A company that equips carbon-anode plants for aluminium smelters needs an overhead stacking crane. Today, loaders move green anodes a few at a time between conveyors and stacks, which chips blocks and wastes floor. The crane must lift a whole row of 21 anodes, carry it along the hall and set it on a stack, or do the reverse. One driver rides on the crane.

The conveyors deliver the row at a fixed pitch, but the blocks do not stand equally high. The hall is hot and full of conductive carbon dust. A power failure must never drop a block. The crane also needs a hook for service lifts. The first 60 m of runway is part of the supply; the building supports it every 12 m.

Twelve cranes are needed a year. Price matters, but a stopped crane stops the plant, so this is a middle-priced machine that is easy to repair. The maker is a steel fabricator whose lathe swings only 300 mm.

| Need | Target or limit |
|---|---|
| Row | 21 blocks of 1,350 kg (28.35 t), 800 mm pitch |
| Block | 1,770 long, 745 wide, 663 mm high; four 170 mm stub holes on top, 360 mm apart along its length |
| Track | 19.5 m span, QU100 rail, 11.5 m above floor |
| Roof | 3.3 m above rail |
| Driver's gallery | 12.5 m above floor |
| Stacking | From floor, and over eight layers |
| Height difference in a row | 60 mm |
| Placing along the hall | Within 20 mm |
| Travel | 50 m/min, over 45 m |
| Lifting | 5.5 m/min |
| Service hook | 3 t, over 12 m of the width |
| Supply | 380 V three-phase, 90.5 kW installed |
| Mass with 60 m of runway | 105 t |
| Duty | Crane A7, hoist M7 |

## Design

## What the row and the hall demand

The anodes weigh 21 × 1,350 kg = 28.35 t, or 278 kN. I allow 13 t for a lifting beam with its grips and 1.5 t for the guidance it carries, so the hoist lifts about 420 kN.

Neighbouring blocks stand 800 − 745 = 55 mm apart. No strong jaw fits there, so each block is held by its ends, across its 1,770 mm length.

The gallery puts the deck at 12.5 m, 1 m above the rail. Everything on the deck must then fit within the remaining 2.3 m.

## Keeping a 16.8 m beam from swinging

| Choice | At the brief's limits | Result |
|---|---|---|
| Ropes alone | At 0.2 m/s² and 9.5 m of rope, the beam trails by 0.2/9.81 × 9.5 m = 0.19 m | Misses 20 mm |
| Rigid mast on the beam | Needs 8.8 m to reach the girders from the lowest position; raised, it stands 6.4 m above the rail | Hits the roof |
| Two folding arms | Fold under the bridge | Chosen |
| Powered clamps | At least 21 actuators, with supply lines down to a moving beam | More to fail in dust |
| Gravity tongs | Load makes the grip; power loss changes nothing | Chosen |
| Two separate winches | Level depends on control | Rejected |
| One motor, shafts to two drums | Level is mechanical | Chosen |

Each arm has two frames, 6 m from hinge to knee. Over the full lift their slope goes from about 1° to 39°. The frames are pairs of 250 × 150 × 8 box links, 840 mm between centres. The hoist ropes pass between the links, so that stretch has no ties. All hinges use 80 mm pins in greased bronze bushes.

## Twenty-one grips that need no power

Each tong has a frame that stands on its block and two crossed levers whose tails hang from the beam in wire-rope slings. As the beam rises 292 mm, the frame stays put and the jaws close.

- **Grip:** a lever's two slings carry about 20 kN. They pull 0.97 m from the pivot and the pad is 0.58 m below it: 20 × 0.97/0.58 ≈ 33 kN. Each jaw holds 6.6 kN, so the friction needed is 0.2. Toothed pads bite near the block's mid-height. Their tips press with 33,000/(7 × 2 × 560) ≈ 4.2 MPa; the pull test must also show that this doesn't chip green carbon, or the tips must be wider.
- **Lever:** two 12 mm plates, 170 mm wide at the bend, see 33 kN × 0.42 m, or about 120 MPa before the corner's stress concentration, and 150 MPa with it. That comes at every lift, so the bend's fatigue life has to be worked out, and the plates thickened if it falls short.
- **Clearance:** the jaws open by about 65 mm a side. On a floor-level block they end 48 mm above the floor. The 168 mm foot stands between two stub holes, 11 mm from each.
- **Uneven rows:** every frame slides on its own stem and can rise 70 mm.

Something must hold the jaws open for an empty move. A braked shaft along the beam winds one 6 mm rope per tong. At 2.7 kN a rope and 50 mm radius, it needs 21 × 2.7 × 0.05 = 2.8 kN m.

## Beam, bridge and runway

The beam is a welded box, 720 × 700 mm. It hangs from points 9.7 m apart, leaving 3.55 m overhangs. At 24.1 kN/m the moment there is 152 kN m, or 32 MPa through the holed section. The folded arms' thrust and weight add about 15 MPa at the top of the lift, by estimate.

Two girders let the ropes fall between them; under a single girder they would hang to one side or need a way through the box. Each girder is 1,750 mm deep with 8 mm webs, tapering towards the carriages. The lifted load bends it about 4 mm. That is stiffer than strength requires.

The wheels have no flanges. Four rollers on one rail guide the bridge over a 5.5 m base, longer than the 4.5 m wheelbase, which lowers the skew force. Rail claws prevent derailment.

With the crane taken at 50 t and the anodes at 28 t, a wheel carries about 20 t on average. On a 12 m runway girder, two wheels give some 760 kN m; with its own weight, about 70 MPa.

## What each axis needs and gets

| Axis | Needs | Has |
|---|---|---|
| Hoist | 420 kN/4 × 0.267 m = 28 kN m at the drums | 32.5 kN m from 55 kW through 64:1 |
| Hoist holding | 28,000/64 = 440 N m | Two spring-set brakes, 1,000 N m each |
| Travel | 78 t × 0.2 m/s² + 0.6% rolling = 20 kN | 2 × 2.6 kN m/0.25 m = 20.8 kN rated; 33.6 kN at the drives' 4.2 kN m peak, for starting |
| Latch shaft | 2.8 kN m | 3.45 kN m |
| Service hoist | 14.7 kN × 0.14 m = 2.06 kN m | 2.15 kN m |

Two ropes make sixteen falls of 26 kN each. I order 20 mm rope that breaks at 210 kN or more, a factor of eight. Drums and main sheaves have a pitch diameter of 534 mm, 27 times the rope; about four turns stay on the drum at each rope end in the lowest position. Each line shaft carries 14 kN m, or 54 MPa at its 110 mm ends before the keyway's effect.

The drum flanges are 30 mm thick. At 25 mm their welds would see an estimated 54 MPa range against 58 allowed, which is too little reserve. Bending stress falls with the square of the thickness, to 54 × (25/30)² ≈ 38 MPa, for about 10 kg more a flange.

The wheel bearings, 22220, each carry about 96 kN. With a dynamic rating near 430 kN and 38 rpm, their life is about 65,000 h.

## Making twelve a year on a small lathe

Twelve cranes do not justify special tooling for large steel pieces. Laser-cut plate and sawn section do most of the work.

| Pieces | Material | Process |
|---|---|---|
| Girders, carriages, beam, runway | S355 | Laser-cut, girder bottoms folded, welded |
| Arm links, tong frames | S355 box | Sawn, drilled, welded |
| Tong levers | S355 | Laser-cut |
| Jaw pads | 450 HB wear steel | Laser-cut, teeth milled |
| Wheels, 500 mm | 42CrMo4 | Sawn bar, milled: too large for the lathe |
| Bearing housings, 290 mm | C45 | Turned, just inside the swing |
| Axles, hinge pins | 42CrMo4 | Turned |
| Sheaves, 14 a crane | Ductile iron | Cast, then machined on the mill |
| Latch shafts and drums | C45 | Turned; shafts also ground |
| Cab, cabinets, decks | S235 | Laser-cut, folded where needed, welded |

Grooved drum barrels are bought, because they exceed the swing. So are motors, reducers, brakes, couplings, bearings, buffers, the service hoist and the electrical devices.

## Power across two moving joints

Conductor bars on the right runway feed the bridge. Cabinets on the far girder have door seals, filtered inlets and roof cowls against the dust. Whether that is enough isn't shown: the fans draw in hall air, and G4 mats let fine carbon through. The buyer must name the hall's peak temperature; a heat balance and a dust test then decide whether closed cabinets with coolers are needed. Trays carry cables along the deck. The beam's power and signal cables follow the right arm, with a loop at each hinge.

Stop buttons, gate switches and the final hoist limit act through a safety relay, which removes drive power and sets the brakes.

## Assembly and repair in the hall

1. Set up the runway and its rails. Set the finished carriages on them and bolt on their claws, weld on the runway stops, then bolt on the girders.
2. Fit hinge beams, hoist, cab, access and cabinets.
3. Weld the beam upside down, so its diaphragms are reached before the box closes.
4. Fit the latch, tongs and sheaves; lift the beam, pin the arms and reeve the ropes.

A tong comes down whole after its collar, two pins and latch rope are released. With the end cover off and the axle drawn, a wheel rolls out through a 200 mm wide doorway.

## Check against the brief

| Target | Verdict |
|---|---|
| Row and pitch | Pitch met: 21 tongs, 800 mm apart; carrying 28.35 t isn't shown until the grip is proven; full-load test required |
| Span, rail, gallery | Met: 19.5 m, QU100 at 11.5 m, platform at 12.5 m |
| Roof, 3.3 m | Met: 2.91 m at the cabinet cowls |
| Floor to over eight layers | Met: a carried row clears eight layers by 1.46 m |
| 60 mm height difference | Met: 70 mm, for blocks of the full 663 mm that stand unevenly; on the floor, a block over 48 mm shorter would let its jaws touch down |
| Placing within 20 mm | To be tested; end play in three hinges can add to 6 mm |
| Travel | Met: 60 m/min for the 50 asked, 53.3 m from buffer to buffer for 45 |
| Lifting, 5.5 m/min | Met: 6.4 m/min |
| Service hook, 3 t over 12 m | Met: 3 t, 13.3 m |
| 90.5 kW | Met: hoist 55, travel 22, latch 4, service hoist 4.9, the rest 3.8, together 89.7 kW, with no room for additions; cabinet coolers, if the hall needs them, would probably call for a higher limit |
| 105 t | To be weighed: the estimate is 92.5 t, but a count of every piece comes near 101 t, which would raise the wheel loads by about 12% and cut the wheel bearings' life by about a third; travel would then need some 22.5 kN to start, above the drives' rating but within their peak |
| A7/M7 | To be tested, once the fatigue calculation is done for drum flanges, tong levers and the line shafts' keyways |
| Power failure | Missed so far: grip and spring-set brakes need no power, but the grip's factor of two against slipping isn't shown |
| Hot hall, carbon dust | Not shown for the cabinets: heat balance and dust test required |
| Price | Not costed; bought pieces and shop hours have to be priced before release |

Weak spots, the first of which I can't accept as it stands:

- The grip depends on 0.2 friction on dusty green carbon. Friction clamps are asked for a factor of two against slipping, so the pads must show 0.4 in a pull test on dusty blocks; until they do, that need is missed. If they show less, the levers' arms and plates have to be worked out anew, and so does the pressure that the carbon bears. At 0.3, for instance, a jaw must press with 2 × 6.6/0.3 = 44 kN: the slings would have to pull 44/20 × 0.58 ≈ 1.28 m from the pivot, and the plates be 16 mm thick for the same stress.
- The latch motor could open a few loaded tongs if only those held blocks. The controller therefore blocks winding unless the load pins show an empty beam. But one block at mid-beam adds only 13.2/8 ≈ 1.7 kN to each 100 kN pin; if trials can't tell that from rope friction, each tong needs its own load switch.
- A crack in a drum-flange weld could drop the row. The 38 MPa range is only an estimate, so a full fatigue calculation for M7 must confirm it.
- The girders are heavier than strength asks, and are the first place to save steel.

The model that follows doesn't have more leverage. Its release waits for the pull test, the fatigue calculation and the other points left open above.

design.py (build123d, millimetres) builds the pieces and their assembly, and ends with product, the parts list, where each made piece names the folder of its shop programs. Part 1 of 6:

FILE: design.py
"""Anode stacking crane: a double-girder bridge, a rope hoist, two folding guide arms and a beam of 21 gravity tongs.

x runs along the girders, y along the runway, z up. Plates are drawn in their own XY plane; bars, tubes and turned pieces along their own z.
"""

from contextlib import contextmanager
from math import acos, asin, atan2, cos, degrees, hypot, pi, radians, sin, sqrt, tan

from build123d import *


LEAD_IN = 1  # chamfer on bores, pins and spigots
EDGE_BREAK = 0.5  # ground on the long cut edges that lie open to the hand
RUN = 0.05  # a running or sliding fit comes off the shaft
PIN_PLAY = 0.08  # a large pin in lugs that are reamed in line
TIGHT = 0.04  # a press fit goes onto it
DRY_PLAY = 0.12  # a pin in a dry bush, whose bore closes by 0.03 as it is pressed in
SEAL_GRIP = 0.4  # a lip seal's rubber case is larger than its seat
WELD_GAP = 0.2  # round what is welded into a large hole
CLEAR = {3: 3.4, 6: 6.6, 8: 9, 12: 13.5, 16: 17.5, 20: 22, 24: 26}  # ISO 273 clearance holes
HEXAGON = {6: (10, 4, 5.2), 8: (13, 5.3, 6.8), 12: (18, 7.5, 10.8), 16: (24, 10, 14.8), 20: (30, 12.5, 18), 24: (36, 15, 21.5)}  # flats, head, nut
KEY = {60: (18, 11, 7, 100), 75: (20, 12, 7.5, 100), 80: (22, 14, 9, 160), 110: (28, 16, 10, 125)}  # DIN 6885 by shaft: width, height, depth, length

# The load
BLOCK_L, BLOCK_W, BLOCK_H, BLOCK_KG = 1770, 745, 663, 1350
CLAMPS, PITCH = 21, 800
CLAMP_X = [PITCH * (k - CLAMPS // 2) for k in range(CLAMPS)]
GROUP = 7  # anodes come off the conveyor in sevens
GROUP_X = CLAMP_X[GROUP // 2 :: GROUP]
ROW_Y, ROW_LIFT = 2400, 3600

# Runway. It runs the length of the hall; five of its sections, 60 m, are drawn
SPAN = 19500
RAIL = 11500  # rail head above the floor
RAIL_H, RAIL_HEAD, RAIL_FOOT, RAIL_TOE = 150, 100, 150, 22  # crane rail QU100
RAIL_CHIN, RAIL_FLARE, CLAW_GAP, CLAW_SIDE = 40, 0.1, 5, 20  # the head widens to 108 at its lower edge
SECTIONS, SECTION_PITCH, RUNWAY_MIDDLE = 5, 12000, 6040
SECTION_Y, RAIL_L = [SECTION_PITCH * (k - SECTIONS // 2) for k in range(SECTIONS)], SECTIONS * SECTION_PITCH - 450
RAIL_LENGTH = RAIL_L / SECTIONS  # as delivered; the lengths are butt-welded on the runway
RUNWAY_L, RUNWAY_H, RUNWAY_W, RUNWAY_FLANGE, RUNWAY_WEB, RUNWAY_RIB, RIB_T = SECTION_PITCH - 10, 1150, 450, 20, 10, 200, 12
RIB_Y = [1200 * (k + 0.5) for k in range(-5, 5)]
CLIP_X, CLIP_H, CLIP_Y = 105, 40, [1500 * (k + 0.5) for k in range(-4, 4)]
STOP_Y, STOP_W, STOP_H = RAIL_L / 2 + 100, 200, 900
STRIKER_L, STRIKER_W, STRIKER_T = 200, 220, 20  # reaches over the guide rollers, so that a buffer has 270 of stroke
CONDUCTOR_Z, CONDUCTOR_D, CONDUCTOR_H, HANGER_T = RAIL - 750, 60, 200, 8  # it hangs in a clip on every second rib

# Girders
DECK = RAIL + 1000
GIRDER_H, GIRDER_W, GIRDER_Y = 1750, 900, 1500
WEB_T, FLANGE_T, TOP_W, BOTTOM_W = 8, 15, 1000, 940
SOFFIT = DECK - GIRDER_H
KINK_X, TAPER = 7750, 30
DIAPHRAGM_PITCH, DIAPHRAGM_T, STIFFENER_W, STIFFENER_Z = 1400, 6, 80, (-400, -850)
JOINT_T, JOINT_W, JOINT_H = 25, 1120, 680
JOINT_BOLTS = [(y, -110 - 160 * k) for y in (-510, 510) for k in range(4)]
SEAT_BOLTS = [(x, y) for x in (-100, 100) for y in (-300, 300)]

# End carriages
WHEEL_D, WHEEL_W, WHEELBASE = 500, 150, 4500
WHEEL_HUB, WHEEL_RIM, WHEEL_DISH, WHEEL_EDGE = 200, 400, 20, 3
CARRIAGE_L, CARRIAGE_W, CARRIAGE_WEB, CARRIAGE_PLATE, CARRIAGE_LOW = 5100, 372, 12, 20, 60
CARRIAGE_TOP = DECK - RAIL - FLANGE_T
CARRIAGE_FACE = CARRIAGE_W / 2 + JOINT_T
GIRDER_END = SPAN / 2 - CARRIAGE_FACE - JOINT_T
AXLE_D, COLLAR_D, DRIVE_D, DRIVE_FROM, DRIVE_TO = 110, 130, 80, 290, 590
JOURNAL_D, BEARING_D, BEARING_W, BEARING_AT = 100, 180, 46, 150  # spherical roller bearing 22220
HOUSING_D, HOUSING_FLANGE_D, HOUSING_FLANGE, HOUSING_PCD, COVER_T, SEAL_W = 220, 290, 25, 255, 15, 12
JACKING_HOLES, GREASE_Z = [(110, 64), (-110, -64)], HOUSING_FLANGE / 2
TORQUE_ARM, TORQUE_PIN_D, TORQUE_BUSH_D, TORQUE_BUSH_L = 300, 80, 120, 80  # 43 MPa in the pin at the drive's peak
COVER_H, COVER_FACE, COVER_BOLTS = 720, CARRIAGE_L / 2 + 2 * CARRIAGE_PLATE, [(x, z) for x in (-150, 150) for z in (170, 415, 660)]
CLAW_BOLTS = [(50, 45), (105, 45)]
ROLLER_D, ROLLER_W, ROLLER_CONE, ROLLER_BASE, ROLLER_Z, ROLLER_SHELVES = 238, 60, RAIL_CHIN, 5500, -RAIL_CHIN, (80, 230)
ROLLER_X, ROLLER_PLAY = RAIL_HEAD / 2 + ROLLER_D / 2, 10
ROLLER_PAIR = (-ROLLER_X - ROLLER_PLAY, ROLLER_X)  # one of each pair touches the rail at a time
ROLLER_PIN_D, ROLLER_BORE, ROLLER_BEARING_W = 60, 95, 46  # roller bearing SL04 5012
BUFFER_L, BUFFER_BASE, BUFFER_Z, BUFFER_BOLTS = 330, 12, 480, [(x, y) for x in (-100, 100) for y in (-100, 100)]
SENSOR_Z, SENSOR_BOLTS = 665, [(-40, 0), (40, 0)]
CAP_T = 12
TRAVEL = STOP_Y - STOP_W / 2 - STRIKER_L - STRIKER_T - COVER_FACE - BUFFER_L

# Clamp beam
BEAM_L, BEAM_H, BEAM_W, BEAM_TOP = 16800, 720, 700, RAIL - 4950
BEAM_FLOOR, BEAM_WEB, BEAM_FLANGE, BEAM_INSIDE = 10, 6, 12, 664
BEAM_Z, BEAM_DIAPHRAGM_X = BEAM_TOP - BEAM_H, (400, 2000, 5900)  # the diaphragms stand clear of the latch's bolts

# Folding guide arms
HINGE_X, SEAT_H, HANGER_H, HINGE_BEAM = 6950, 660, 330, 400
LUG_T, LUG_R = 20, 120
LOWER_HINGE, UPPER_HINGE = BEAM_TOP + LUG_T + SEAT_H, SOFFIT - 290
KNEE_ALONG, KNEE_OFF = 6000, 240
TONGUE_TAIL, TONGUE_TOE = 650, 6  # the tongue runs out along the link's top wall, and the welds at its two toes are ground smooth
ARM_H, ARM_W, ARM_WALL, ARM_Y, ARM_TAIL, ARM_END = 250, 150, 8, 420, 160, 5830
TIE_X = (450, 1100, 3950, 4650, 5350)  # the ropes pass between the second and the third
ARM_PIN_D, ARM_BUSH_D, ARM_BUSH_L, ARM_BUSH_FLANGE, BOSS_D = 80, 90, 55, 5, 115
ROOT_BOSS, KNEE_BOSS = 170, ARM_W - 2 * ARM_BUSH_FLANGE - 2
ROOT_GAP = ROOT_BOSS + 2 * ARM_BUSH_FLANGE + 2
KEEPER_T, KEEPER_BITE = 10, 12
KEEPER_SLOT = (-0.2, KEEPER_T + 0.2)
ARM_ANGLE = degrees(asin((UPPER_HINGE - LOWER_HINGE) / 2 / hypot(KNEE_ALONG, KNEE_OFF)) - atan2(KNEE_OFF, KNEE_ALONG))

# Tongs. A lever is drawn as it grips, about its pivot
PIVOT_Y, HEAD_Y, HEAD_Z, TAIL, TAIL_ANGLE, JAW_ARM = 850, 270, 60, 1600, 12, 710
OPEN = 6.5  # degrees from gripping to open, as it hangs
LEVER_T, LEVER_IN, LEVER_OUT = 12, 250, 265  # each lever has one plate inside and one outside the other's
KNEE_W, KNEE_R, KNEE_Z, LEVER_BACK = 170, 150, 160, 48  # the lever about its pivot: 150 MPa in the inside radius
TAIL_D, TAIL_WALL, TAIL_EYE = 89, 5, 58
SPLICE = 12  # the length of a rope's eye, in rope diameters
SLING_D, SLING = 12, 475  # 10 kN in each of four ropes that break at 90; its free length with rope and tail level
SLING_R, SLING_X = (TAIL_D + SLING_D) / 2, ((-78, -112, -195), (78, 120, 235))  # where each lies on the hanger's pin, the tail and the hub
TONG_HANGER, HANGER_WALL, HANGER_L = (200, 150), 8, 680
JAW_W, JAW_H, JAW_T, PAD_W, PAD_H, PAD_T = 610, 330, 10, 560, 70, 20
PAD_FACE, PAD_RISE = BLOCK_L / 2 - PIVOT_Y, (JAW_H - PAD_H) / 2  # the pad is 580 under the pivot and presses with 33 kN, so an anode needs a friction of 0.2
PAD_BOLTS, TOOTH_PITCH, TOOTH_H = [(-170, 0), (170, 0)], 10, 4
PAD_GROOVES = [TOOTH_PITCH * k - PAD_H / 2 for k in range(PAD_H // TOOTH_PITCH + 1)]
FRAME, FRAME_WALL, FRAME_L, FRAME_TOP = 200, 5, 1840, 50  # its top lies so far above the pivots
TONG_FOOT_D, TONG_FOOT_H = 168, 110
PIN_D, BUSH_D, BUSH_L, HUB_D = 40, 50, 40, 83
LONG_HUB, LEVER_W, HUB_SHIFT = LEVER_IN + LEVER_OUT - 2, LEVER_IN + LEVER_OUT + 2 * LEVER_T, (LEVER_OUT - LEVER_IN) / 2
CIRCLIP_GROOVE, CIRCLIP_SLOT, CIRCLIP_T, PIN_END = 37.5, 2, 1.75, 8  # DIN 471 for a 40 shaft
SETTLE, STROKE = 70, 420  # a frame rises by the first on an anode that stands high, and sinks by the second with empty jaws
STEM_D, STEM_WALL, STEM_PLAY = 70, 8, 0.2  # 200 MPa as it drags an anode into line
GUIDE_D, GUIDE_BUSH_D, GUIDE_BUSH_L = 95, 80, 50
ROD_D, ROD_Y, ROD_L = 30, 160, 820  # beside the stem, it keeps a tong square to the beam

# Latch, drawn on the +y side and turned round to the near side. A braked shaft along the beam winds one rope for each tong, and so holds its frame up and its jaws open.
# Paid out, the ropes hang slack, and each tong grips its own anode by weight alone. It winds only while no anode hangs in the jaws
LATCH_Y, LATCH_H, LATCH_D, LATCH_HUB, LATCH_PITCH, LATCH_DRIVE_X = 160, 150, 60, 90, GROUP * PITCH, 350
HOLLOW_ENDS, SHRINK_DISC_W = (-115, 165), 40  # the gearmotor's hollow shaft, bored 60 H7
LATCH_SEAT_D, LATCH_SEAT = LATCH_D - 0.01, [LATCH_DRIVE_X + z for z in HOLLOW_ENDS]  # 60 h6, a slide fit until the shrink disc is drawn up
LATCH_SHANK_D = LATCH_D - RUN  # slides through hollow shaft, drums and bearings, within the 60 h9 that these take
PILLOW_RING_D, PILLOW_RING_ENDS = 82, (-25, 40)  # inner ring of the insert bearing UC212
PILLOW_SCREW_D, PILLOW_SCREW_L, PILLOW_SCREW_AT, PILLOW_SCREW_ANGLES = 10, 10, 30, (30, 150)
PILLOW_X = [s * x for s in (-1, 1) for x in (1000, 2600, 4200, 5800, 7400, 8200)]
PILLOW_BOLTS, LATCH_FEET = [(0, -92), (0, 92)], [(x, y) for x in (-140, 140) for y in (-120, 120)]
LATCH_ROPE, WINDER_R, WINDER_FLANGE, WINDER_PIN_AT = 6, 50, 124, -27  # 2.7 kN in a rope that breaks at 21; 21 of them ask 2.9 kN m
WINDER_BARREL, WINDER_ENDS, WINDER_WRAP, WINDER_HOLE = (-6, 24), (-42, 30), 1215, 6.5  # two turns stay on the drum
LATCH_ROPE_Y, LATCH_ROPE_HOLE, ROPE_LUG_H, GRIP_PER_DEGREE = LATCH_Y - WINDER_R, 40, 35, radians(WINDER_R)
SLEEVE_L, CROSS_PIN, CROSS_PIN_AT = 180, 12, 50
LATCH_GUARD_Y, LATCH_GUARD_H, LONG_GUARD, SHORT_GUARD = 320, 175, (3800, [2500]), (1090, [5950, 7840])  # length, places
STEM_COLLAR_D, STEM_COLLAR_T, STEM_COLLAR_Z = 96, 25, BEAM_H + 10
STEM_TOP = STEM_COLLAR_Z + STEM_COLLAR_T + 15
HOOD_W, HOOD_EAVE, HOOD_H, HOOD_FACE, HOOD_DEPTH, HOOD_T = 380, 480, 640, 190, 300, 2
HOOD_BOLTS = [(-40, LATCH_H), (40, LATCH_H)]

# Hoist
LIFT_X, RAISE, FALLS = 4850, 2500, 4  # falls to each rope lead
ROPE_D, DRUM_D, DRUM_WALL, DRUM_L, DRUM_FLANGE_D, DRUM_FLANGE = 20, 530, 28, 1700, 620, 30
GROOVE_R, GROOVE_DEPTH, GROOVE_PITCH, GROOVE_TURNS, GROOVE_FROM, GROOVE_START, RUN_OUT = 10.5, 8, 24, 22, 246, 45, 23
ROPE_R, PAID_OUT = DRUM_D / 2 - GROOVE_DEPTH + ROPE_D / 2, 7
LEAD_X, LIFT_PER_DEGREE = GROOVE_FROM + GROOVE_PITCH * PAID_OUT, radians(ROPE_R) / FALLS
CLAMP_REACH, CLAMP_H, CLAMP_GAP, CLAMP_SQUEEZE = 26, 32, 4, 1.5
ROPE_CLAMPS = [(GROOVE_START + a, GROOVE_FROM + GROOVE_PITCH * (GROOVE_TURNS - a / 360) + CLAMP_REACH) for a in (30, 75, 120)]  # angle and z of their bolts
KEEPER_GAP, KEEPER_ROD = 5, 30  # over a rope on its drum, or over a sheave's rim
SHAFT_D, PEDESTAL_X, DRUM_SHAFT_IN, DRUM_SHAFT_OUT, PEDESTAL_H = 110, 1000, 1330, 1110, 140
PEDESTAL_BOLTS = [(0, -175), (0, 175)]  # plummer block SNL 524
DRUM_HUB_D, DRUM_HUB_L, DRUM_HUB_OUT, DRUM_HUB_TAIL = 240, 130, 20, 200  # it stands out on each side of its flange, and tapers inside the barrel
DRUM_VENT, DRUM_VENT_PCD = 50, 390
DRUM_HUB_AT = DRUM_L / 2 + DRUM_FLANGE + DRUM_HUB_OUT - DRUM_HUB_L / 2
FOOT_T, FOOT_Y, FOOT_BOLTS, BEARER, BEARER_L, BED_T = 20, 1170, [(-190, 0), (190, 0)], 200, 2560, 25
BED_X, BED_STOOL_H = (-420, 420, 1420, 1970), 300
BED_TOP, REDUCER_H, MOTOR_H = FOOT_T + BEARER + BED_STOOL_H + BED_T, 400, 280
DRUM_H = BED_TOP + REDUCER_H
STOOL_W, STOOL_H, BEARER_TOP = 150, BED_STOOL_H + REDUCER_H - PEDESTAL_H, FOOT_T + BEARER
STAGES, STAGE_RATIO, REDUCER_W = (400, 280, 200), 4, 460  # centre distances from the output
GEAR_Y = [sum(STAGES[:k]) for k in range(4)]
MOTOR_Y, MOTOR_X, MOTOR_SHAFT, INPUT_D = GEAR_Y[-1], 1295, 75, 60
REDUCER_FEET = [(x, y) for x in (-200, 200) for y in (-330, 220, 1020)]
MOTOR_FEET = [(x, y) for x in (190, 609) for y in (-228.5, 228.5)]  # IEC 280M
BRAKE_D, BRAKE_FEET = 400, [(0, -340), (0, 340)]
COUPLING_X, MOTOR_COUPLING_X, SHAFT_GAP = 420, 1150, 5
OUTPUT_X, COUPLING_HUB, SHRINK = 470, 210, 0.1  # this fit holds 36 kN m without its key; a drum asks 14, and 26 at the peak
STUB_OUT, STUB_IN, LINE_D, LINE_WALL = 280, 100, 168, 12
LINE_L = LIFT_X - DRUM_SHAFT_IN - OUTPUT_X - 3 * SHAFT_GAP
FLOATING_L = MOTOR_COUPLING_X - COUPLING_X - 2 * SHAFT_GAP
DRIVE_KEY, DRUM_KEY, STUB_KEY, FLOATING_KEY = DRIVE_FROM + 120, COUPLING_HUB / 2 - DRUM_SHAFT_IN, COUPLING_HUB / 2, FLOATING_L / 2 - 65
ENCODER_X, ENCODER_FEET = 1280, [(0, -75), (0, 75)]
ENCODER_D, ENCODER_PIN, BELLOWS_X, BELLOWS_D, BELLOWS_L, BELLOWS_SCREW = 20, 70, DRUM_SHAFT_OUT + 45, 40, 70, 25
OVERRUN, SEAT_TIE_Z, SEAT_TIE_H = 30, 300, 150  # the final limit trips so far above the top of the lift
SHEAVE_PIN, SHEAVE_BORE, SHEAVE_W, SHEAVE_RIM = 90, 140, 67, 28  # roller bearing SL04 5018
SHEAVE_ROOT, SHEAVE_FLANK = 11, 20  # the groove's radius, and the lean of its flanks
SHEAVE_PCD = 186  # six holes hold a sheave on the mill, since the lathe swings only 300
SHEAVE_HUB, RING_SPAN, RING_GROOVE, RING_SLOT, RING_T = 47, 54, 137, 4.2, 2.5  # the hub's recessed faces lie between two rings WRE 140 in that bearing's grooves
SHEAVE_X, CHEEK_X, CHEEK_T, SHEAVE_H, GUARD_R, GUARD_W, GUARD_T = (140, 260), 400, 25, 580, 305, 285, 3
SHORT_SPACER, LONG_SPACER = SHEAVE_X[1] - SHEAVE_X[0] - SHEAVE_W, SHEAVE_X[0] - SHEAVE_W / 2 - CHEEK_T / 2
CHEEK_DIAPHRAGM_X = (LIFT_X - CHEEK_X, LIFT_X + 10, LIFT_X + CHEEK_X)  # one under each cheek; the middle one stands clear of a stem's collar
NEST_X, NEST_Z = 100, -450
BALANCE_R, BALANCE_Y, BALANCE_Z = 180, 205, -900  # the balance sheave hangs behind the falls that pass it
UPPER_SHEAVE_X = NEST_X + CHEEK_T / 2 + SHORT_SPACER + SHEAVE_W / 2
BRAKE_GUARD = (440, 535, 755, 780, 390, 200)  # x, y, half span, height, width, radius
MOTOR_GUARD, COUPLING_GUARD = (960, MOTOR_Y, 180, REDUCER_H + 180, 640, 165), (3535, 0, 240, DRUM_H + 240, 400, 225)
WELL_L, WELL_EDGE, WELL_RIM = 2 * PEDESTAL_X + 60, 160, FOOT_Y + 75  # the raised floor on each side of a drum
ROPE_SLOT, WELL_BOLT_Y = (1660, 90), (420, WELL_RIM - 45)
BED_EDGE, REDUCER_EDGE, MOTOR_EDGE = 1350, -450, 460
FOOT_X = [*BED_X, *(s * LIFT_X + k * PEDESTAL_X for s in (-1, 1) for k in (-1, 0, 1))]

# Auxiliary hoist under the far girder
MONORAIL_L, MONORAIL_H, MONORAIL_W, MONORAIL_WEB, MONORAIL_FLANGE = 14400, 420, 140, 12, 20
AUX_X, AUX_WHEEL_D, AUX_WHEEL_X, AUX_BUMPER, AUX_DROP, AUX_ROPE_R, AUX_HOOK = 2380, 150, 290, 420, 440, 140, 340
AUX_Z, AUX_STOP_X, BUMPER_L, BUMPER_AT = SOFFIT - MONORAIL_H + MONORAIL_FLANGE, 7140, 40, (95, 60)
AUX_REACH = AUX_STOP_X - LUG_T / 2 - BUMPER_L - AUX_BUMPER

# Cab, stair, railings and cage
CAB_X, CAB_Y, CAB_L, CAB_W, CAB_H, CAB_CHIN, CAB_NOSE = -9250, -2150, 2150, 1600, 2550, 1500, 1300
SKIN, PLATE_T, GLASS_T, GLASS_LAP = 3, 6, 6, 20
CAB_BEAM_X, CAB_BEAM_H, CAB_BEAM_W, CAB_BEAM_L, CAB_BOLT_Y = (100, 1750), 200, 80, 1900, (-700, 0, 700)
CAB_Z = SOFFIT - CAB_BEAM_H - PLATE_T - CAB_H
SIDE_WINDOW = [(820, 130), (1450, 130), (2040, 1310), (2040, 1700), (820, 1700)]
FRONT_WINDOW, CHIN_L = (1380, 1000), hypot(CAB_L - CAB_CHIN, CAB_NOSE)
PANE_CLIPS, WINDOW_BARS = [(x, FRONT_WINDOW[1] / 2 + GLASS_LAP + 12) for x in (-450, 450)], (-360, -160, 40, 280)  # at the foot window
CAB_DOOR, CAB_DOOR_AT, DOOR_LAP, HANDLE_IN, HINGE_AXIS = (690, 1950), (60, 30), 20, 60, (-9, 10)
DOOR_GAP, DOOR_SEAL = 2, 3  # a shut door squeezes its foam by a third
COOLER_AT, COOLER_FEET = (790, -560), [(x, y) for x in (-330, 330) for y in (-200, 200)]
EVAPORATOR_X, EVAPORATOR_FEET, PIPE_INLET = 1400, [(x, y) for x in (-200, 200) for y in (-420, 420)], (1210, -250)
CHAIR_X, CHAIR_FEET, CONSOLE_H, BUTTONS = 1100, [(240, y) for y in (-160, 0, 160)], 650, [(60, -390), (-60, -390)]  # stop, reset
STAIR_X, STAIR_RUN, STAIR_W, STAIR_Y, RISERS, STRINGER_H, STRINGER_T = -8300, 3450, 700, -3380, 20, 200, 10
STAIR_RISE = DECK - CAB_Z
STAIR_ANGLE = degrees(atan2(STAIR_RISE, STAIR_RUN))
EDGE_Y = GIRDER_Y + TOP_W / 2
LANDING_L, LANDING_W, PLATFORM_X, PLATFORM_L, PLATFORM_W, BRACKET_T = 1200, 1750, -9050, 1950, 850, 10
RAILING_H, TOE_H, TOE_T, POST, POST_PITCH, RAIL_TUBE, RAIL_WALL, RAIL_BEND = 1070, 150, 4, 40, 1625, 34, 3, 110
NEAR_RAILING_H, RATING_BOARD, RATING_X = 1270, (1160, 360), 50
WIDE_HOOP, NARROW_HOOP, TOE_GAP = 1060, 680, 10
DECK_END, FENCE_POST, END_HOOP_Y, POST_FOOT = 9045, 1090, 1520, 80  # fences close the deck; their posts stand on the girders
FENCE_X, CROSS_FENCE_X = DECK_END - FENCE_POST, DECK_END - 2 * FENCE_POST - 90
GATE_L, GATE_H, GATE_BAR, GATE_Z, GATE_AXIS = 525, 380, 25, 560, 35
GATE_GLAND = (-20, 0, -100)  # under the switch that the hinge's pin turns
STATION_POSTS, STATION_H = (0, 4), 900  # stop buttons on the near railing, at the stair's head and by the hoist
FLOOR_L, FLOOR_W, JOIST_PITCH, FLOOR_X = 3750, 2100, 900, (-7675, -1880, 1880, 7675)
CAGE_X, CAGE_L, CAGE_W, CAGE_Z = 8350, 1000, 760, SOFFIT - 1480
CAGE_RAILS = [400, *(RAILING_H + 640 * k for k in range(6))]  # the upper ones close in the ladder
LAMP_X, LAMP_H, LANDING_LAMP_X = (-780, 4750), 100, 450

# Switchgear
CABINET_W, CABINET_D, CABINET_H, CABINET_Y, CABINET_X = 900, 430, 1840, 1310, [2900 + 902 * k for k in range(4)]
CABINET_DOOR, CABINET_DOOR_AT, PANEL_Y, PANEL_T = (820, 1540), (35, 270), 400, 8
PANEL_HOLES = [(x, z) for x in (-250, 0, 250) for z in (600, 800, 1300, 1500)]
FAN_W, FAN_H, FAN_Y, FAN_BOLTS = 280, 80, 170, [(-120, -120), (120, 120)]
COWL_W, COWL_BOLTS, MAT_T = 340, [(-158, 0), (158, 0)], 12
FILTER, FILTER_AT, FILTER_BOLTS = (560, 300), (CABINET_DOOR[0] / 2, CABINET_DOOR[1] - 240), [(x, y) for x in (-292, 292) for y in (-120, 120)]
RELAYS_AT, RELAY_H, RELAY_BOLTS = (0, 1050), 80, [(-65, 0), (65, 0)]
RELAY_PLUGS = {"supply": (30, 1), "permit": (10, 1), "hoist inverter": (-33, -1), "travel inverter": (-15, -1), "hoist brakes": (15, -1), "travel brakes": (30, -1)}  # x, upper or lower edge
RESISTOR_X, RESISTOR_L, RESISTOR_Z, RESISTOR_H, RESISTOR_LEGS = -2200, 2900, 1180, 380, (-1350, 0, 1350)
RESISTOR_FEET, CABINET_FEET = [(x, y) for x in RESISTOR_LEGS for y in (-30, 320)], [(-330, 120), (330, 120)]
CROSSING_X = -2500  # where the cables to the near railing cross the deck
TRAY_Y, TRAY_W, TRAY_H, TRAY_L = 1850, 180, 50, 5990
EARTH_AT, FEED_X = (CAGE_X + 200, EDGE_Y - 30), CAGE_X + 100
CABLE_HOLE, CAB_INLET, DECK_INLET = 60, (500, 100), (-375, 700)
INLET_X = FLOOR_X[-1] + DECK_INLET[0]

X, Y, UP, DOWN = (1, 0, 0), (0, 1, 0), (0, 0, 1), (0, 0, -1)
BACK_X, BACK_Y = (-1, 0, 0), (0, -1, 0)
BOTH = (-1, 1)
CUT = Mode.SUBTRACT
S355, S235, C45, CRMO = "structural steel S355", "mild steel S235", "steel C45", "alloy steel 42CrMo4"
RED, DARK, SLATE, GREEN, BLUE = "#c4493c paint", "#25262a paint", "#3d4655 paint", "#26383a paint", "#66738f paint"
YELLOW, GREY, WHITE, STEEL = "#dba53a paint", "#aaa79c paint", "#e2e0da paint", "steel"


def sling(turn):
    """A sling's free length from its pin to the tail, and its slope, with the levers opened by so many degrees from the grip."""
    a, slope = radians(TAIL_ANGLE - turn), radians(15)
    for _ in range(6):  # it unwinds from the tail as it steepens
        free = SLING + SLING_R * (slope + a)
        slope = acos((TAIL * cos(a) - PIVOT_Y - HEAD_Y + SLING_R * sin(slope)) / free)
    return free, slope


def drop(turn):
    """How far a tong's pivots then hang under the beam."""
    free, slope = sling(turn)
    return HEAD_Z + free * sin(slope) + SLING_R * cos(slope) + TAIL * sin(radians(TAIL_ANGLE - turn))


def web_depth(x):
    """From the deck to the lower edge of a girder's web."""
    return GIRDER_H - FLANGE_T - max(abs(x) - KINK_X, 0) * tan(radians(TAPER))


GRIP = drop(0) - drop(OPEN)
LOWER = BEAM_Z - drop(OPEN) + FRAME_TOP - FRAME - TONG_FOOT_H - BLOCK_H + SETTLE
GUIDE_FROM, GUIDE_TO = FRAME_TOP + SETTLE - drop(OPEN), STEM_COLLAR_Z - STROKE

# ---------------------------------------------------------------- the list of pieces, and features that they share

PIECES = {}


def name_of(make):
    return " ".join(w.capitalize() if k == 0 or w[0] == "m" and w[1].isdigit() else w for k, w in enumerate(make.__name__.split("_")[1:]))


def made(material, finish, **more):
    def listed(make):
        PIECES[name_of(make)] = {"folder": make.__name__[5:], "material": material, "finish": finish, **more}
        return make

    return listed


def bought(what, finish=None, kg=None, material="steel", **more):
    def listed(make):
        own = {"finish": finish, "material": material} if finish else {}
        PIECES[name_of(make)] = {"bought": what, **own, **({"grams": round(1000 * kg)} if kg else {}), **more}
        return make

    return listed


def thread(d, pitch, start, end, male=False):
    return {"male": male, "d": d, "pitch": pitch, "from": start, "to": end}


def outline(*corners, mode=Mode.ADD):
    """A polygon in the open sketch."""
    area = sum(a[0] * b[1] - b[0] * a[1] for a, b in zip(corners, corners[1:] + corners[:1]))
    Polygon(*(corners if area > 0 else corners[::-1]), align=None, mode=mode)


def mirrored(*corners):
    """The corners of a right half, and those of the left half after them."""
    return [*corners, *((-x, y) for x, y in corners[::-1] if x)]


def oblong(x0, x1, y0, y1, r=0, mode=Mode.ADD):
    with Locations(((x0 + x1) / 2, (y0 + y1) / 2)):
        RectangleRounded(x1 - x0, y1 - y0, r, mode=mode) if r else Rectangle(x1 - x0, y1 - y0, mode=mode)


def holes(d, points=((0, 0),)):
    with Locations(*points):
        Circle(d / 2, mode=CUT)


def eye(radius, half_base, height):
    """A lug: round about the origin, with straight flanks down to its base."""
    a = atan2(-height, half_base) + pi / 2 - asin(radius / hypot(half_base, height))
    Circle(radius)
    outline(*mirrored((half_base, -height), (radius * cos(a), radius * sin(a))))


def keeper_holes(pin):
    return [(s * 45, -pin / 2 - 18) for s in BOTH]


def circle_of(pcd, count):
    return [(pcd / 2 * cos(2 * pi * k / count), pcd / 2 * sin(2 * pi * k / count)) for k in range(count)]


def block(x0, x1, y0, y1, z0, z1, mode=Mode.ADD):
    with Locations(((x0 + x1) / 2, (y0 + y1) / 2, (z0 + z1) / 2)):
        Box(abs(x1 - x0), abs(y1 - y0), abs(z1 - z0), mode=mode)


def rod(d, start, way, length, mode=Mode.ADD):
    with Locations(Plane(start, z_dir=way)):
        Cylinder(d / 2, length, align=(Align.CENTER, Align.CENTER, Align.MIN), mode=mode)


def drill(d, points, z0, z1):
    for x, y in points:
        rod(d, (x, y, z0), UP, z1 - z0, CUT)


def turned(*corners, mode=Mode.ADD, at=Plane.XY):
    """Revolves (diameter, z) corners about z; a third number chamfers that corner."""
    plain, points = [Vector(c[0] / 2, c[1]) for c in corners], []
    for k, c in enumerate(corners):
        near = (plain[k - 1], plain[(k + 1) % len(plain)])
        points += [plain[k] + (n - plain[k]).normalized() * c[2] for n in near] if len(c) > 2 else [plain[k]]
    with BuildSketch(Plane(at.origin, at.x_dir, -at.y_dir)) as half:
        outline(*((v.X, v.Y) for v in points))
    revolve(half.sketch, Axis(at.origin, at.z_dir), mode=mode)


def bores(d, z0, z1, points=((0, 0),)):
    """Reamed holes, with a lead-in at both mouths."""
    mouth = d + 2 * LEAD_IN
    for x, y in points:
        turned((0, z0), (mouth, z0), (d, z0 + LEAD_IN), (d, z1 - LEAD_IN), (mouth, z1), (0, z1), mode=CUT, at=Plane((x, y, 0), X, UP))


def seat_bore(d, z0, z1):
    """A seat in the middle, with a lead-in at its upper mouth."""
    turned((0, z0), (d, z0), (d, z1 - LEAD_IN), (d + 2 * LEAD_IN, z1), (0, z1), mode=CUT)


def tube(d, bore, z0, z1):
    turned((bore, z0), (d, z0), (d, z1), (bore, z1))


def box_section(w, h, wall, z0, z1):
    with BuildSketch(Plane.XY.offset(z0)) as section:
        RectangleRounded(w, h, 2 * wall)
        RectangleRounded(w - 2 * wall, h - 2 * wall, wall, mode=CUT)
    extrude(section.sketch, amount=z1 - z0)


def break_edges():
    """All round both faces of a plate."""
    ends = faces().filter_by(Axis.Z).sort_by(Axis.Z)
    chamfer(ends[0].outer_wire().edges() + ends[-1].outer_wire().edges(), EDGE_BREAK)


def channel(w, h, wall, z0, z1):
    with BuildSketch(Plane.XY.offset(z0)) as section:
        oblong(-w / 2, w / 2, 0, h)
        oblong(wall - w / 2, w / 2 - wall, wall, h, mode=CUT)
    extrude(section.sketch, amount=z1 - z0)


def folded(line, t, r, width):
    """Sheet bent along a middle line in XY, with inside radius r, or a list of them; its width lies along z, about 0."""
    with BuildSketch() as section:
        with BuildLine():
            FilletPolyline(*line, radius=[inside + t / 2 for inside in bend_radii(line, r)])
        trace(line_width=t)
    extrude(section.sketch, amount=width / 2, both=True)


def bend_radii(line, r):
    return r if isinstance(r, list) else [r] * (len(line) - 2)


def bent_tube(line):
    """Railing tube along a middle line in XY."""
    with BuildLine(mode=Mode.PRIVATE) as path:
        FilletPolyline(*line, radius=RAIL_BEND)
    with BuildSketch(Plane(line[0], z_dir=Vector(line[1]) - Vector(line[0]))) as section:
        Circle(RAIL_TUBE / 2)
        Circle(RAIL_TUBE / 2 - RAIL_WALL, mode=CUT)
    sweep(section.sketch, path.wire())


def key_on(d, z, mode=Mode.ADD):
    """A parallel key on the +x side of a shaft, or its seat."""
    w, h, depth, length = KEY[d]
    with BuildSketch(Plane((d / 2 - depth, 0, z), UP, X)) as slot:
        SlotOverall(length, w)
    extrude(slot.sketch, amount=h, mode=mode)


def keyway_top(d):
    return d / 2 + KEY[d][1] - KEY[d][2] + 0.4


def keyway(d, z0, z1):
    block(0, keyway_top(d), -KEY[d][0] / 2, KEY[d][0] / 2, z0, z1, CUT)


def keyed_bore(d, z0, z1, tight=TIGHT):
    rod(d - tight, (0, 0, z0), UP, z1 - z0, CUT)
    keyway(d, z0, z1)


def race(d, pitch, z0, z1, outer):
    """One ring of a rolling bearing; the rollers are drawn as a band on the inner one."""
    gap, rim = 0.04 * outer, (z1 - z0) / 6
    low, high = pitch + gap, pitch + 2 * rim + gap
    turned((d, z0, LEAD_IN), (low, z0), (low, z0 + rim - gap), (high, z0 + rim - gap), (high, z1 - rim + gap), (low, z1 - rim + gap), (low, z1), (d, z1, LEAD_IN))


def hexagon(flats, z0, z1):
    with BuildSketch(Plane.XY.offset(z0)) as section:
        RegularPolygon(flats / 2, 6, major_radius=False)
    extrude(section.sketch, amount=z1 - z0)


def make_bolt(d, length):
    with BuildPart() as p:
        hexagon(HEXAGON[d][0], 0, HEXAGON[d][1])
        rod(d, (0, 0, 0), DOWN, length)
    return p.part


def make_nut(d):
    with BuildPart() as p:
        hexagon(HEXAGON[d][0], 0, HEXAGON[d][2])
        Hole(d / 2)
    return p.part


def make_key(shaft):
    with BuildPart() as p:
        key_on(shaft, 0)
    return p.part


# ---------------------------------------------------------------- runway


@made(S355, SLATE)
def make_runway_flange():
    with BuildPart() as p:
        with BuildSketch():
            Rectangle(RUNWAY_W, RUNWAY_L)
        extrude(amount=RUNWAY_FLANGE)
        break_edges()
    return p.part


PIECES["Runway top"] = {**PIECES["Runway flange"]}


@made(S355, SLATE)
def make_runway_web():
    with BuildPart() as p:
        with BuildSketch():
            Rectangle(RUNWAY_L, RUNWAY_H - 2 * RUNWAY_FLANGE)
        extrude(amount=RUNWAY_WEB / 2, both=True)
    return p.part


@made(S355, SLATE)
def make_runway_rib():
    with BuildPart() as p:
        with BuildSketch():
            Rectangle(RUNWAY_RIB, RUNWAY_H - 2 * RUNWAY_FLANGE, align=(Align.MIN, Align.CENTER))
            chamfer(vertices().group_by(Axis.X)[0], 25)
        extrude(amount=RIB_T / 2, both=True)
    return p.part


@made(S355, SLATE)
def make_runway_stop():
    with BuildPart() as p:
        box_section(STOP_W, STOP_W, 12, 0, STOP_H)
    return p.part


@made(S355, SLATE)
def make_striker_arm():
    with BuildPart() as p:
        box_section(150, 150, 10, 0, STRIKER_L)
    return p.part


@made(S355, SLATE)
def make_striker_plate():
    with BuildPart() as p:
        with BuildSketch():
            RectangleRounded(STRIKER_W, STRIKER_W, 15)
            holes(20)  # vent
        extrude(amount=STRIKER_T)
    return p.part


@bought("crane rail QU100, welded into one length", "dark grey steel")
def make_crane_rail():
    with BuildPart() as p:
        with BuildSketch(Plane.XZ):
            outline(*mirrored((RAIL_FOOT / 2, 0), (RAIL_FOOT / 2, RAIL_TOE), (55, RAIL_TOE), (19, 38), (19, 95), (32, RAIL_H - RAIL_CHIN), (RAIL_HEAD / 2 + RAIL_FLARE * RAIL_CHIN, RAIL_H - RAIL_CHIN), (RAIL_HEAD / 2, RAIL_H)))
            fillet(vertices().group_by(Axis.Y)[-1], 8)
        extrude(amount=RAIL_LENGTH / 2, both=True)
    return p.part


@bought("weld-on rail clip for QU100", "blackened steel")
def make_rail_clip():
    with BuildPart() as p:
        block(RAIL_FOOT / 2 - CLIP_X, 35, -45, 45, 0, CLIP_H)
        block(-48, 0, -45, 45, RAIL_TOE, CLIP_H)
    return p.part


@bought("four-pole conductor line 380 V 300 A", "#4a5463 plastic", 110 * SECTIONS, "PVC")
def make_conductor_line():
    with BuildPart() as p:
        block(-CONDUCTOR_D, 0, -RAIL_L / 2, RAIL_L / 2, -CONDUCTOR_H / 2, CONDUCTOR_H / 2)
        for z in (-75, -25, 25, 75):
            block(-CONDUCTOR_D, -30, -RAIL_L / 2, RAIL_L / 2, z - 8, z + 8, CUT)
    return p.part


@bought("weld-on hanger clip for a conductor line", "zinc steel")
def make_conductor_clip():
    with BuildPart() as p:
        with BuildSketch():
            oblong(-CONDUCTOR_D / 2, 50, -CONDUCTOR_H / 2 - 15, CONDUCTOR_H / 2 + 15)
            Rectangle(CONDUCTOR_D, CONDUCTOR_H, align=(Align.MAX, Align.CENTER), mode=CUT)
        extrude(amount=HANGER_T)
    return p.part


@bought("seven green carbon anodes 1770 x 745 x 663", "#2b3040 paint", GROUP * BLOCK_KG, "carbon", prop=True)
def make_anode_group():
    with BuildPart() as p:
        with BuildSketch():
            with GridLocations(PITCH, 0, GROUP, 1):
                Rectangle(BLOCK_W, BLOCK_L)
        extrude(amount=BLOCK_H)
        chamfer(edges().group_by(Axis.Z)[-1], 70)
        with BuildSketch(Plane.XY.offset(BLOCK_H)):
            with GridLocations(PITCH, 360, GROUP, 4):
                Circle(85)
        extrude(amount=-110, mode=CUT)
    return p.part


# ---------------------------------------------------------------- end carriages


@made(S355, RED)
def make_carriage_web():
    with BuildPart() as p:
        with BuildSketch():
            oblong(-CARRIAGE_L / 2, CARRIAGE_L / 2, CARRIAGE_LOW, CARRIAGE_TOP - CARRIAGE_PLATE)
            holes(TORQUE_PIN_D, [(s * WHEELBASE / 2, WHEEL_D / 2 + TORQUE_ARM) for s in BOTH])
            holes(HOUSING_D + 4, [(s * WHEELBASE / 2, WHEEL_D / 2) for s in BOTH])
        extrude(amount=CARRIAGE_WEB / 2, both=True)
    return p.part


@made(S355, RED)
def make_carriage_inner_web():
    with BuildPart() as p:
        with BuildSketch():
            oblong(-CARRIAGE_L / 2, CARRIAGE_L / 2, CARRIAGE_LOW, CARRIAGE_TOP - CARRIAGE_PLATE)
            holes(TORQUE_PIN_D, [(s * WHEELBASE / 2, WHEEL_D / 2 + TORQUE_ARM) for s in BOTH])
            holes(24, [(s * GIRDER_Y + y, DECK - RAIL + z) for s in BOTH for y, z in JOINT_BOLTS])
            holes(HOUSING_D + 4, [(s * WHEELBASE / 2, WHEEL_D / 2) for s in BOTH])
        extrude(amount=CARRIAGE_WEB / 2, both=True)
    return p.part


@made(S355, RED)
def make_carriage_top():
    with BuildPart() as p:
        with BuildSketch():
            Rectangle(CARRIAGE_W + 38, CARRIAGE_L + 70)
            holes(20, [(x, s * GIRDER_Y + y) for s in BOTH for x, y in SEAT_BOLTS])
        extrude(amount=CARRIAGE_PLATE)
    return p.part


@made(S355, RED)
def make_carriage_bottom():
    with BuildPart() as p:
        with BuildSketch():
            Rectangle(CARRIAGE_W + 38, WHEELBASE - WHEEL_D - 100)
        extrude(amount=FLANGE_T)
    return p.part


@made(S355, RED)
def make_carriage_diaphragm():
    with BuildPart() as p:
        with BuildSketch():
            oblong(CARRIAGE_WEB - CARRIAGE_W / 2, CARRIAGE_W / 2 - CARRIAGE_WEB, CARRIAGE_LOW, CARRIAGE_TOP - CARRIAGE_PLATE)
            chamfer(vertices(), 25)
        extrude(amount=WEB_T / 2, both=True)
    return p.part


@made(S355, RED)
def make_carriage_end():  # a wheel rolls out through its doorway once the axle is drawn
    with BuildPart() as p:
        with BuildSketch():
            oblong(-CARRIAGE_W / 2 - 19, CARRIAGE_W / 2 + 19, CARRIAGE_LOW, CARRIAGE_TOP - CARRIAGE_PLATE)
            oblong(-WHEEL_W / 2 - 25, WHEEL_W / 2 + 25, 0, WHEEL_D + 40, 30, CUT)
            holes(20, COVER_BOLTS)
        extrude(amount=CARRIAGE_PLATE)
    return p.part


@made(S355, RED)
def make_end_cover():  # comes off with the buffer and the guide rollers; its slots set the rollers to the rail
    with BuildPart() as p:
        with BuildSketch():
            oblong(-CARRIAGE_W / 2 - 9, CARRIAGE_W / 2 + 9, 15, COVER_H, 10)
            with Locations(*COVER_BOLTS):
                SlotOverall(CLEAR[20] + 10, CLEAR[20], mode=CUT)
            holes(16, [(x, BUFFER_Z + y) for x, y in BUFFER_BOLTS] + mirrored(*CLAW_BOLTS))
            holes(8, [(x, SENSOR_Z + y) for x, y in SENSOR_BOLTS])
        extrude(amount=CARRIAGE_PLATE)
    return p.part


@made(S355, RED)
def make_rail_claw():  # a pair sweeps the rail and keeps the flangeless wheels from leaving it
    with BuildPart() as p:
        flank, under = RAIL_HEAD / 2 + CLAW_SIDE, -RAIL_CHIN - CLAW_GAP
        with BuildSketch():
            outline((2, 8), (2, 72), (135, 72), (135, 10), (flank + 35, -85), (40, -85), (40, under), (flank, under), (flank, 8))
            holes(CLEAR[16], CLAW_BOLTS)
        extrude(amount=CARRIAGE_PLATE / 2, both=True)
    return p.part


@made(S355, RED)
def make_bearing_doubler():
    with BuildPart() as p:
        with BuildSketch():
            Circle(HOUSING_FLANGE_D / 2 + 15)
            holes(16, circle_of(HOUSING_PCD, 6))
        extrude(amount=JOINT_T)
        seat_bore(HOUSING_D, 0, JOINT_T)
    return p.part


@made(S355, RED)
def make_joint_pad():
    with BuildPart() as p:
        with BuildSketch():
            oblong(-JOINT_W / 2, JOINT_W / 2, -JOINT_H, -60, 10)
            holes(24, JOINT_BOLTS)
        extrude(amount=JOINT_T)
    return p.part


@made(S355, RED)
def make_roller_shelf():  # two of them hold each pin, and take the skew force as a couple
    with BuildPart() as p:
        with BuildSketch():
            oblong(-ROLLER_X - 80, ROLLER_X + 80, COVER_FACE - ROLLER_BASE / 2, 80)
            chamfer(vertices(), 55)
        extrude(amount=JOINT_T)
        bores(ROLLER_PIN_D, 0, JOINT_T, [(x, 0) for x in ROLLER_PAIR])
    return p.part


@made(S355, RED)
def make_gusset():
    with BuildPart() as p:
        with BuildSketch():
            outline((25, 0), (190, 0), (190, 25), (25, 220), (0, 220), (0, 25))
        extrude(amount=CARRIAGE_WEB / 2, both=True)
    return p.part


@made(S355, RED)
def make_torque_pin():
    with BuildPart() as p:
        rod(TORQUE_PIN_D, (0, 0, -200), UP, 200 + DRIVE_FROM + 90)
    return p.part


@made(CRMO, STEEL)
def make_wheel():  # faced and dished on the mill, since the lathe swings only 300
    with BuildPart() as p:
        face, web = WHEEL_W / 2, WHEEL_W / 2 - WHEEL_DISH
        half = [(0, face), (WHEEL_HUB, face), (WHEEL_HUB, web), (WHEEL_RIM, web), (WHEEL_RIM, face), (WHEEL_D, face, WHEEL_EDGE)]
        turned(*half, *((c[0], -c[1], *c[2:]) for c in half[::-1]))
        bores(AXLE_D, -face, face)
        keyway(AXLE_D, -face, face)
        drill(60, circle_of((WHEEL_HUB + WHEEL_RIM) / 2, 6), -face, face)
    return p.part


def axle_steps():
    """From an axle's outer end to its inner bearing's shoulder."""
    end, journal, seat = BEARING_AT + BEARING_W + 4, JOURNAL_D + TIGHT / 2, AXLE_D + TIGHT
    return [(0, -end), (journal, -end, LEAD_IN), (journal, 2 - BEARING_AT), (seat, 2 - BEARING_AT, LEAD_IN), (seat, WHEEL_W / 2),
            (COLLAR_D, WHEEL_W / 2), (COLLAR_D, BEARING_AT, LEAD_IN), (journal, BEARING_AT)]


@made(CRMO, STEEL)
def make_idle_axle():
    with BuildPart() as p:
        end = BEARING_AT + BEARING_W + 4
        turned(*axle_steps(), (JOURNAL_D + TIGHT / 2, end, LEAD_IN), (0, end))
        key_on(AXLE_D, 0, CUT)
    return p.part


@made(CRMO, STEEL)
def make_drive_axle():
    with BuildPart() as p:
        turned(*axle_steps(), (JOURNAL_D + TIGHT / 2, DRIVE_FROM, LEAD_IN), (DRIVE_D - RUN, DRIVE_FROM), (DRIVE_D - RUN, DRIVE_TO - 2, LEAD_IN), (0, DRIVE_TO - 2))
        key_on(AXLE_D, 0, CUT)
        key_on(DRIVE_D, DRIVE_KEY, CUT)
        rod(20, (0, 0, DRIVE_TO - 2), DOWN, 40, CUT)
    return p.part


@made(C45, STEEL)
def make_axle_spacer():
    with BuildPart() as p:
        turned((AXLE_D + 0.3, 0), (COLLAR_D, 0), (COLLAR_D, BEARING_AT - WHEEL_W / 2, LEAD_IN), (AXLE_D + 0.3, BEARING_AT - WHEEL_W / 2, LEAD_IN))
    return p.part

@made(C45, RED)
def make_bearing_housing():  # the outer ring stands still and slides in its H7 bore; two jacking screws draw the housing off it
    with BuildPart() as p:
        seat, spigot = BEARING_AT - CARRIAGE_FACE, HOUSING_D - 3 * RUN
        nose, rim = seat - 8 - SEAL_W, (0, HOUSING_FLANGE_D / 2, GREASE_Z)
        turned((COLLAR_D + 30, nose, LEAD_IN), (spigot, nose, LEAD_IN), (spigot, 0), (HOUSING_FLANGE_D, 0), (HOUSING_FLANGE_D, HOUSING_FLANGE, LEAD_IN),
               (BEARING_D, HOUSING_FLANGE, LEAD_IN), (BEARING_D, seat), (COLLAR_D + 20, seat), (COLLAR_D + 20, nose + SEAL_W), (COLLAR_D + 30, nose + SEAL_W))
        drill(CLEAR[16], circle_of(HOUSING_PCD, 6), 0, HOUSING_FLANGE)
        drill(16, JACKING_HOLES, 0, HOUSING_FLANGE)
        rod(10, rim, BACK_Y, 14, CUT)  # grease way
        rod(8.5, rim, BACK_Y, HOUSING_FLANGE_D / 2, CUT)
    return p.part


def cover_rim():
    """A bearing cover's spigot, which reaches the outer ring, and its flange."""
    reach = BEARING_AT + BEARING_W - CARRIAGE_FACE - HOUSING_FLANGE + 0.2
    return [(BEARING_D - 20, 0), (BEARING_D - 20, reach), (BEARING_D - 0.2, reach, LEAD_IN), (BEARING_D - 0.2, 0), (HOUSING_FLANGE_D, 0), (HOUSING_FLANGE_D, COVER_T, 2)]


def cover_holes():
    drill(CLEAR[16], circle_of(HOUSING_PCD, 6), 0, COVER_T)
    rod(10, (0, 0, GREASE_Z - HOUSING_FLANGE), Y, BEARING_D, CUT)  # lets the grease through the spigot


@made(C45, RED)
def make_blind_cover():
    with BuildPart() as p:
        turned((0, 0), *cover_rim(), (0, COVER_T))
        cover_holes()
    return p.part


@made(C45, RED)
def make_open_cover():
    with BuildPart() as p:
        turned((JOURNAL_D + 6, 0), *cover_rim(), (JOURNAL_D + 25, COVER_T, LEAD_IN), (JOURNAL_D + 25, COVER_T - SEAL_W), (JOURNAL_D + 6, COVER_T - SEAL_W))
        cover_holes()
    return p.part


@bought("spherical roller bearing 22220", STEEL, 2.9)
def make_wheel_bearing_inner():
    with BuildPart() as p:
        race(JOURNAL_D, 140, 0, BEARING_W, False)
    return p.part


@bought("spherical roller bearing 22220", STEEL, 2)
def make_wheel_bearing_outer():
    with BuildPart() as p:
        race(BEARING_D, 140, 0, BEARING_W, True)
    return p.part


@bought("lip seal 130 x 160 x 12", "black rubber", material="rubber NBR")
def make_housing_seal():
    with BuildPart() as p:
        tube(COLLAR_D + 30 + SEAL_GRIP, COLLAR_D, 0, SEAL_W)
    return p.part


@bought("lip seal 100 x 125 x 12", "black rubber", material="rubber NBR")
def make_cover_seal():
    with BuildPart() as p:
        tube(JOURNAL_D + 25 + SEAL_GRIP, JOURNAL_D, 0, SEAL_W)
    return p.part


@made(S355, DARK)
def make_end_cap():  # holds a hub or a bearing on the end of its shaft
    with BuildPart() as p:
        with BuildSketch():
            Circle(53)
            holes(CLEAR[20])
        extrude(amount=CAP_T)
    return p.part


TRAVEL_DRIVE = "helical-bevel gear motor 380 V 11 kW, reducer 38:1, hollow shaft 80, with disc brake and rubber torque bush"


@bought(TRAVEL_DRIVE, BLUE, 270)
def make_travel_gearmotor():  # its x points up
    with BuildPart() as p:
        middle = (DRIVE_FROM + DRIVE_TO) / 2
        with BuildSketch(Plane.XY.offset(DRIVE_FROM + 10)):
            oblong(-200, 380, -190, 190, 70)
        extrude(amount=DRIVE_TO - DRIVE_FROM - 20)
        turned((0, 0), (270, 0), (270, 30), (240, 30), (240, 60), (265, 60), (265, 460), (280, 460), (280, 740, 30), (0, 740), at=Plane((380, 0, middle), Y, X))
        block(520, 700, -80, 80, middle, middle + 220)
        rod(120.1, (0, 0, DRIVE_FROM), UP, DRIVE_TO - DRIVE_FROM, CUT)
        rod(330, (0, 0, middle - 40.1), UP, 80.2, CUT)
        rod(TORQUE_BUSH_D, (TORQUE_ARM, 0, DRIVE_FROM + 10), UP, TORQUE_BUSH_L + 10, CUT)
    return p.part


@bought(TRAVEL_DRIVE, STEEL, 35)
def make_travel_output():
    with BuildPart() as p:
        middle = (DRIVE_FROM + DRIVE_TO) / 2
        rod(120, (0, 0, DRIVE_FROM), UP, DRIVE_TO - DRIVE_FROM)
        rod(320, (0, 0, middle - 40), UP, 80)
        keyed_bore(DRIVE_D, DRIVE_FROM, DRIVE_TO, tight=0)
    return p.part


@bought(TRAVEL_DRIVE, "black rubber", material="rubber NBR")
def make_torque_bush():  # grips its pin, and gives by 2 mm, so that the axle alone locates the gear motor
    with BuildPart() as p:
        tube(TORQUE_BUSH_D, TORQUE_PIN_D - 2, 0, TORQUE_BUSH_L)
    return p.part


@made(CRMO, STEEL)
def make_guide_roller():  # its tread is coned to the flank of the rail
    with BuildPart() as p:
        seat = ROLLER_BORE - 1.5 * TIGHT
        turned((seat, 0, LEAD_IN), (ROLLER_D - 2 * RAIL_FLARE * ROLLER_CONE, 0), (ROLLER_D, ROLLER_CONE), (ROLLER_D, ROLLER_W, 3), (ROLLER_BORE - 9, ROLLER_W), (ROLLER_BORE - 9, ROLLER_BEARING_W), (seat, ROLLER_BEARING_W))
    return p.part


@made(CRMO, STEEL)
def make_roller_pin():
    with BuildPart() as p:
        top, seat, shank = ROLLER_SHELVES[1] + JOINT_T - ROLLER_Z - 2, ROLLER_PIN_D - 0.02, ROLLER_PIN_D - PIN_PLAY
        turned((0, -10), (72, -10, LEAD_IN), (72, 0), (seat, 0), (seat, ROLLER_BEARING_W), (shank, ROLLER_BEARING_W + 2), (shank, top, LEAD_IN), (0, top))
        rod(20, (0, 0, top), DOWN, 40, CUT)
    return p.part


@made(S355, STEEL)
def make_roller_spacer():
    with BuildPart() as p:
        tube(73, ROLLER_PIN_D + 0.4, 0, ROLLER_SHELVES[0] - ROLLER_Z - ROLLER_BEARING_W)
    return p.part


@made(S355, STEEL)
def make_shelf_spacer():
    with BuildPart() as p:
        tube(76, 62, ROLLER_SHELVES[0] + JOINT_T, ROLLER_SHELVES[1])
    return p.part


@bought("sealed roller bearing SL04 5012", STEEL, 0.7)
def make_roller_bearing_inner():
    with BuildPart() as p:
        race(ROLLER_PIN_D, 75, 0, ROLLER_BEARING_W, False)
    return p.part


@bought("sealed roller bearing SL04 5012", STEEL, 0.5)
def make_roller_bearing_outer():
    with BuildPart() as p:
        race(ROLLER_BORE, 75, 0, ROLLER_BEARING_W, True)
    return p.part


@bought("polyurethane crane buffer 200 x 330 on a steel base", "black plastic", 14)
def make_buffer():
    with BuildPart() as p:
        block(-125, 125, -125, 125, 0, BUFFER_BASE)
        turned((0, BUFFER_BASE), (200, BUFFER_BASE), (200, BUFFER_L, 25), (0, BUFFER_L))
        drill(CLEAR[16], BUFFER_BOLTS, 0, BUFFER_BASE)
    return p.part


def switch_case():
    block(-52, 52, -25, 25, 0, 8)
    block(-25, 25, -25, 25, 8, 60)
    drill(CLEAR[8], SENSOR_BOLTS, 0, 8)


@bought("photoelectric limit switch 24 V, range 4 m, two outputs", "#d9b52c plastic", 0.4, "PA6")
def make_travel_limit():  # sees the runway stop: slows at 3.5 m and stops at 0.5
    with BuildPart() as p:
        switch_case()
        rod(30, (0, 0, 60), UP, 5)
    return p.part


@bought("laser distance sensor 24 V, 2 mm", "#2c5fa8 paint", 1, "aluminium")
def make_distance_laser():
    with BuildPart() as p:
        block(-52, 52, -50, 50, 0, 8)
        block(-28, 28, -50, 50, 8, 140)
        rod(40, (0, 15, 140), UP, 15)
        drill(CLEAR[8], SENSOR_BOLTS, 0, 8)
    return p.part


# ---------------------------------------------------------------- girders and deck


@made(S355, RED)
def make_girder_top():
    with BuildPart() as p:
        with BuildSketch():
            Rectangle(SPAN + CARRIAGE_W, TOP_W)
            holes(CLEAR[20], [(s * SPAN / 2 + x, y) for s in BOTH for x, y in SEAT_BOLTS])
            holes(12, [(at + x, GIRDER_Y - FOOT_Y) for at in FOOT_X for x, _ in FOOT_BOLTS])
        extrude(amount=FLANGE_T)
    return p.part


@made(S355, RED)
def make_far_girder_top():
    with BuildPart() as p:
        with BuildSketch():
            Rectangle(SPAN + CARRIAGE_W, TOP_W)
            holes(CLEAR[20], [(s * SPAN / 2 + x, y) for s in BOTH for x, y in SEAT_BOLTS])
            holes(12, [(at + x, FOOT_Y - GIRDER_Y) for at in FOOT_X for x, _ in FOOT_BOLTS])
            holes(12, [(at + x, CABINET_Y - GIRDER_Y + y) for at in CABINET_X for x, y in CABINET_FEET])
            holes(12, [(EARTH_AT[0], EARTH_AT[1] - GIRDER_Y)])
            holes(12, [(RESISTOR_X + x, CABINET_Y - GIRDER_Y + y) for x, y in RESISTOR_FEET])
        extrude(amount=FLANGE_T)
    return p.part


KINK_R = 3 * FLANGE_T
SOFFIT_LINE = mirrored((KINK_X + FLANGE_T / 2 * tan(radians(TAPER / 2)), FLANGE_T / 2 - GIRDER_H))
SOFFIT_END = (GIRDER_END - 5, -web_depth(GIRDER_END - 5) - FLANGE_T / 2 / cos(radians(TAPER)))
GIRDER_BOTTOM = ([SOFFIT_END, *SOFFIT_LINE, (-SOFFIT_END[0], SOFFIT_END[1])], FLANGE_T, KINK_R, BOTTOM_W)


@made(S355, RED)
def make_girder_web():
    with BuildPart() as p:
        with BuildSketch():
            outline(*mirrored((KINK_X, -web_depth(0)), (GIRDER_END, -web_depth(GIRDER_END)), (GIRDER_END, -FLANGE_T)))
            fillet(vertices().group_by(Axis.Y)[0], 2 * KINK_R)
        extrude(amount=WEB_T / 2, both=True)
    return p.part


@made(S355, RED)
def make_girder_bottom():
    with BuildPart() as p:
        folded(*GIRDER_BOTTOM)
        break_edges()
    return p.part


def diaphragm_outline(depth):
    half = GIRDER_W / 2 - WEB_T
    oblong(-half, half, -depth, -FLANGE_T)
    chamfer(vertices(), 30)
    oblong(-240, 240, 250 - depth, -260, 200, CUT)
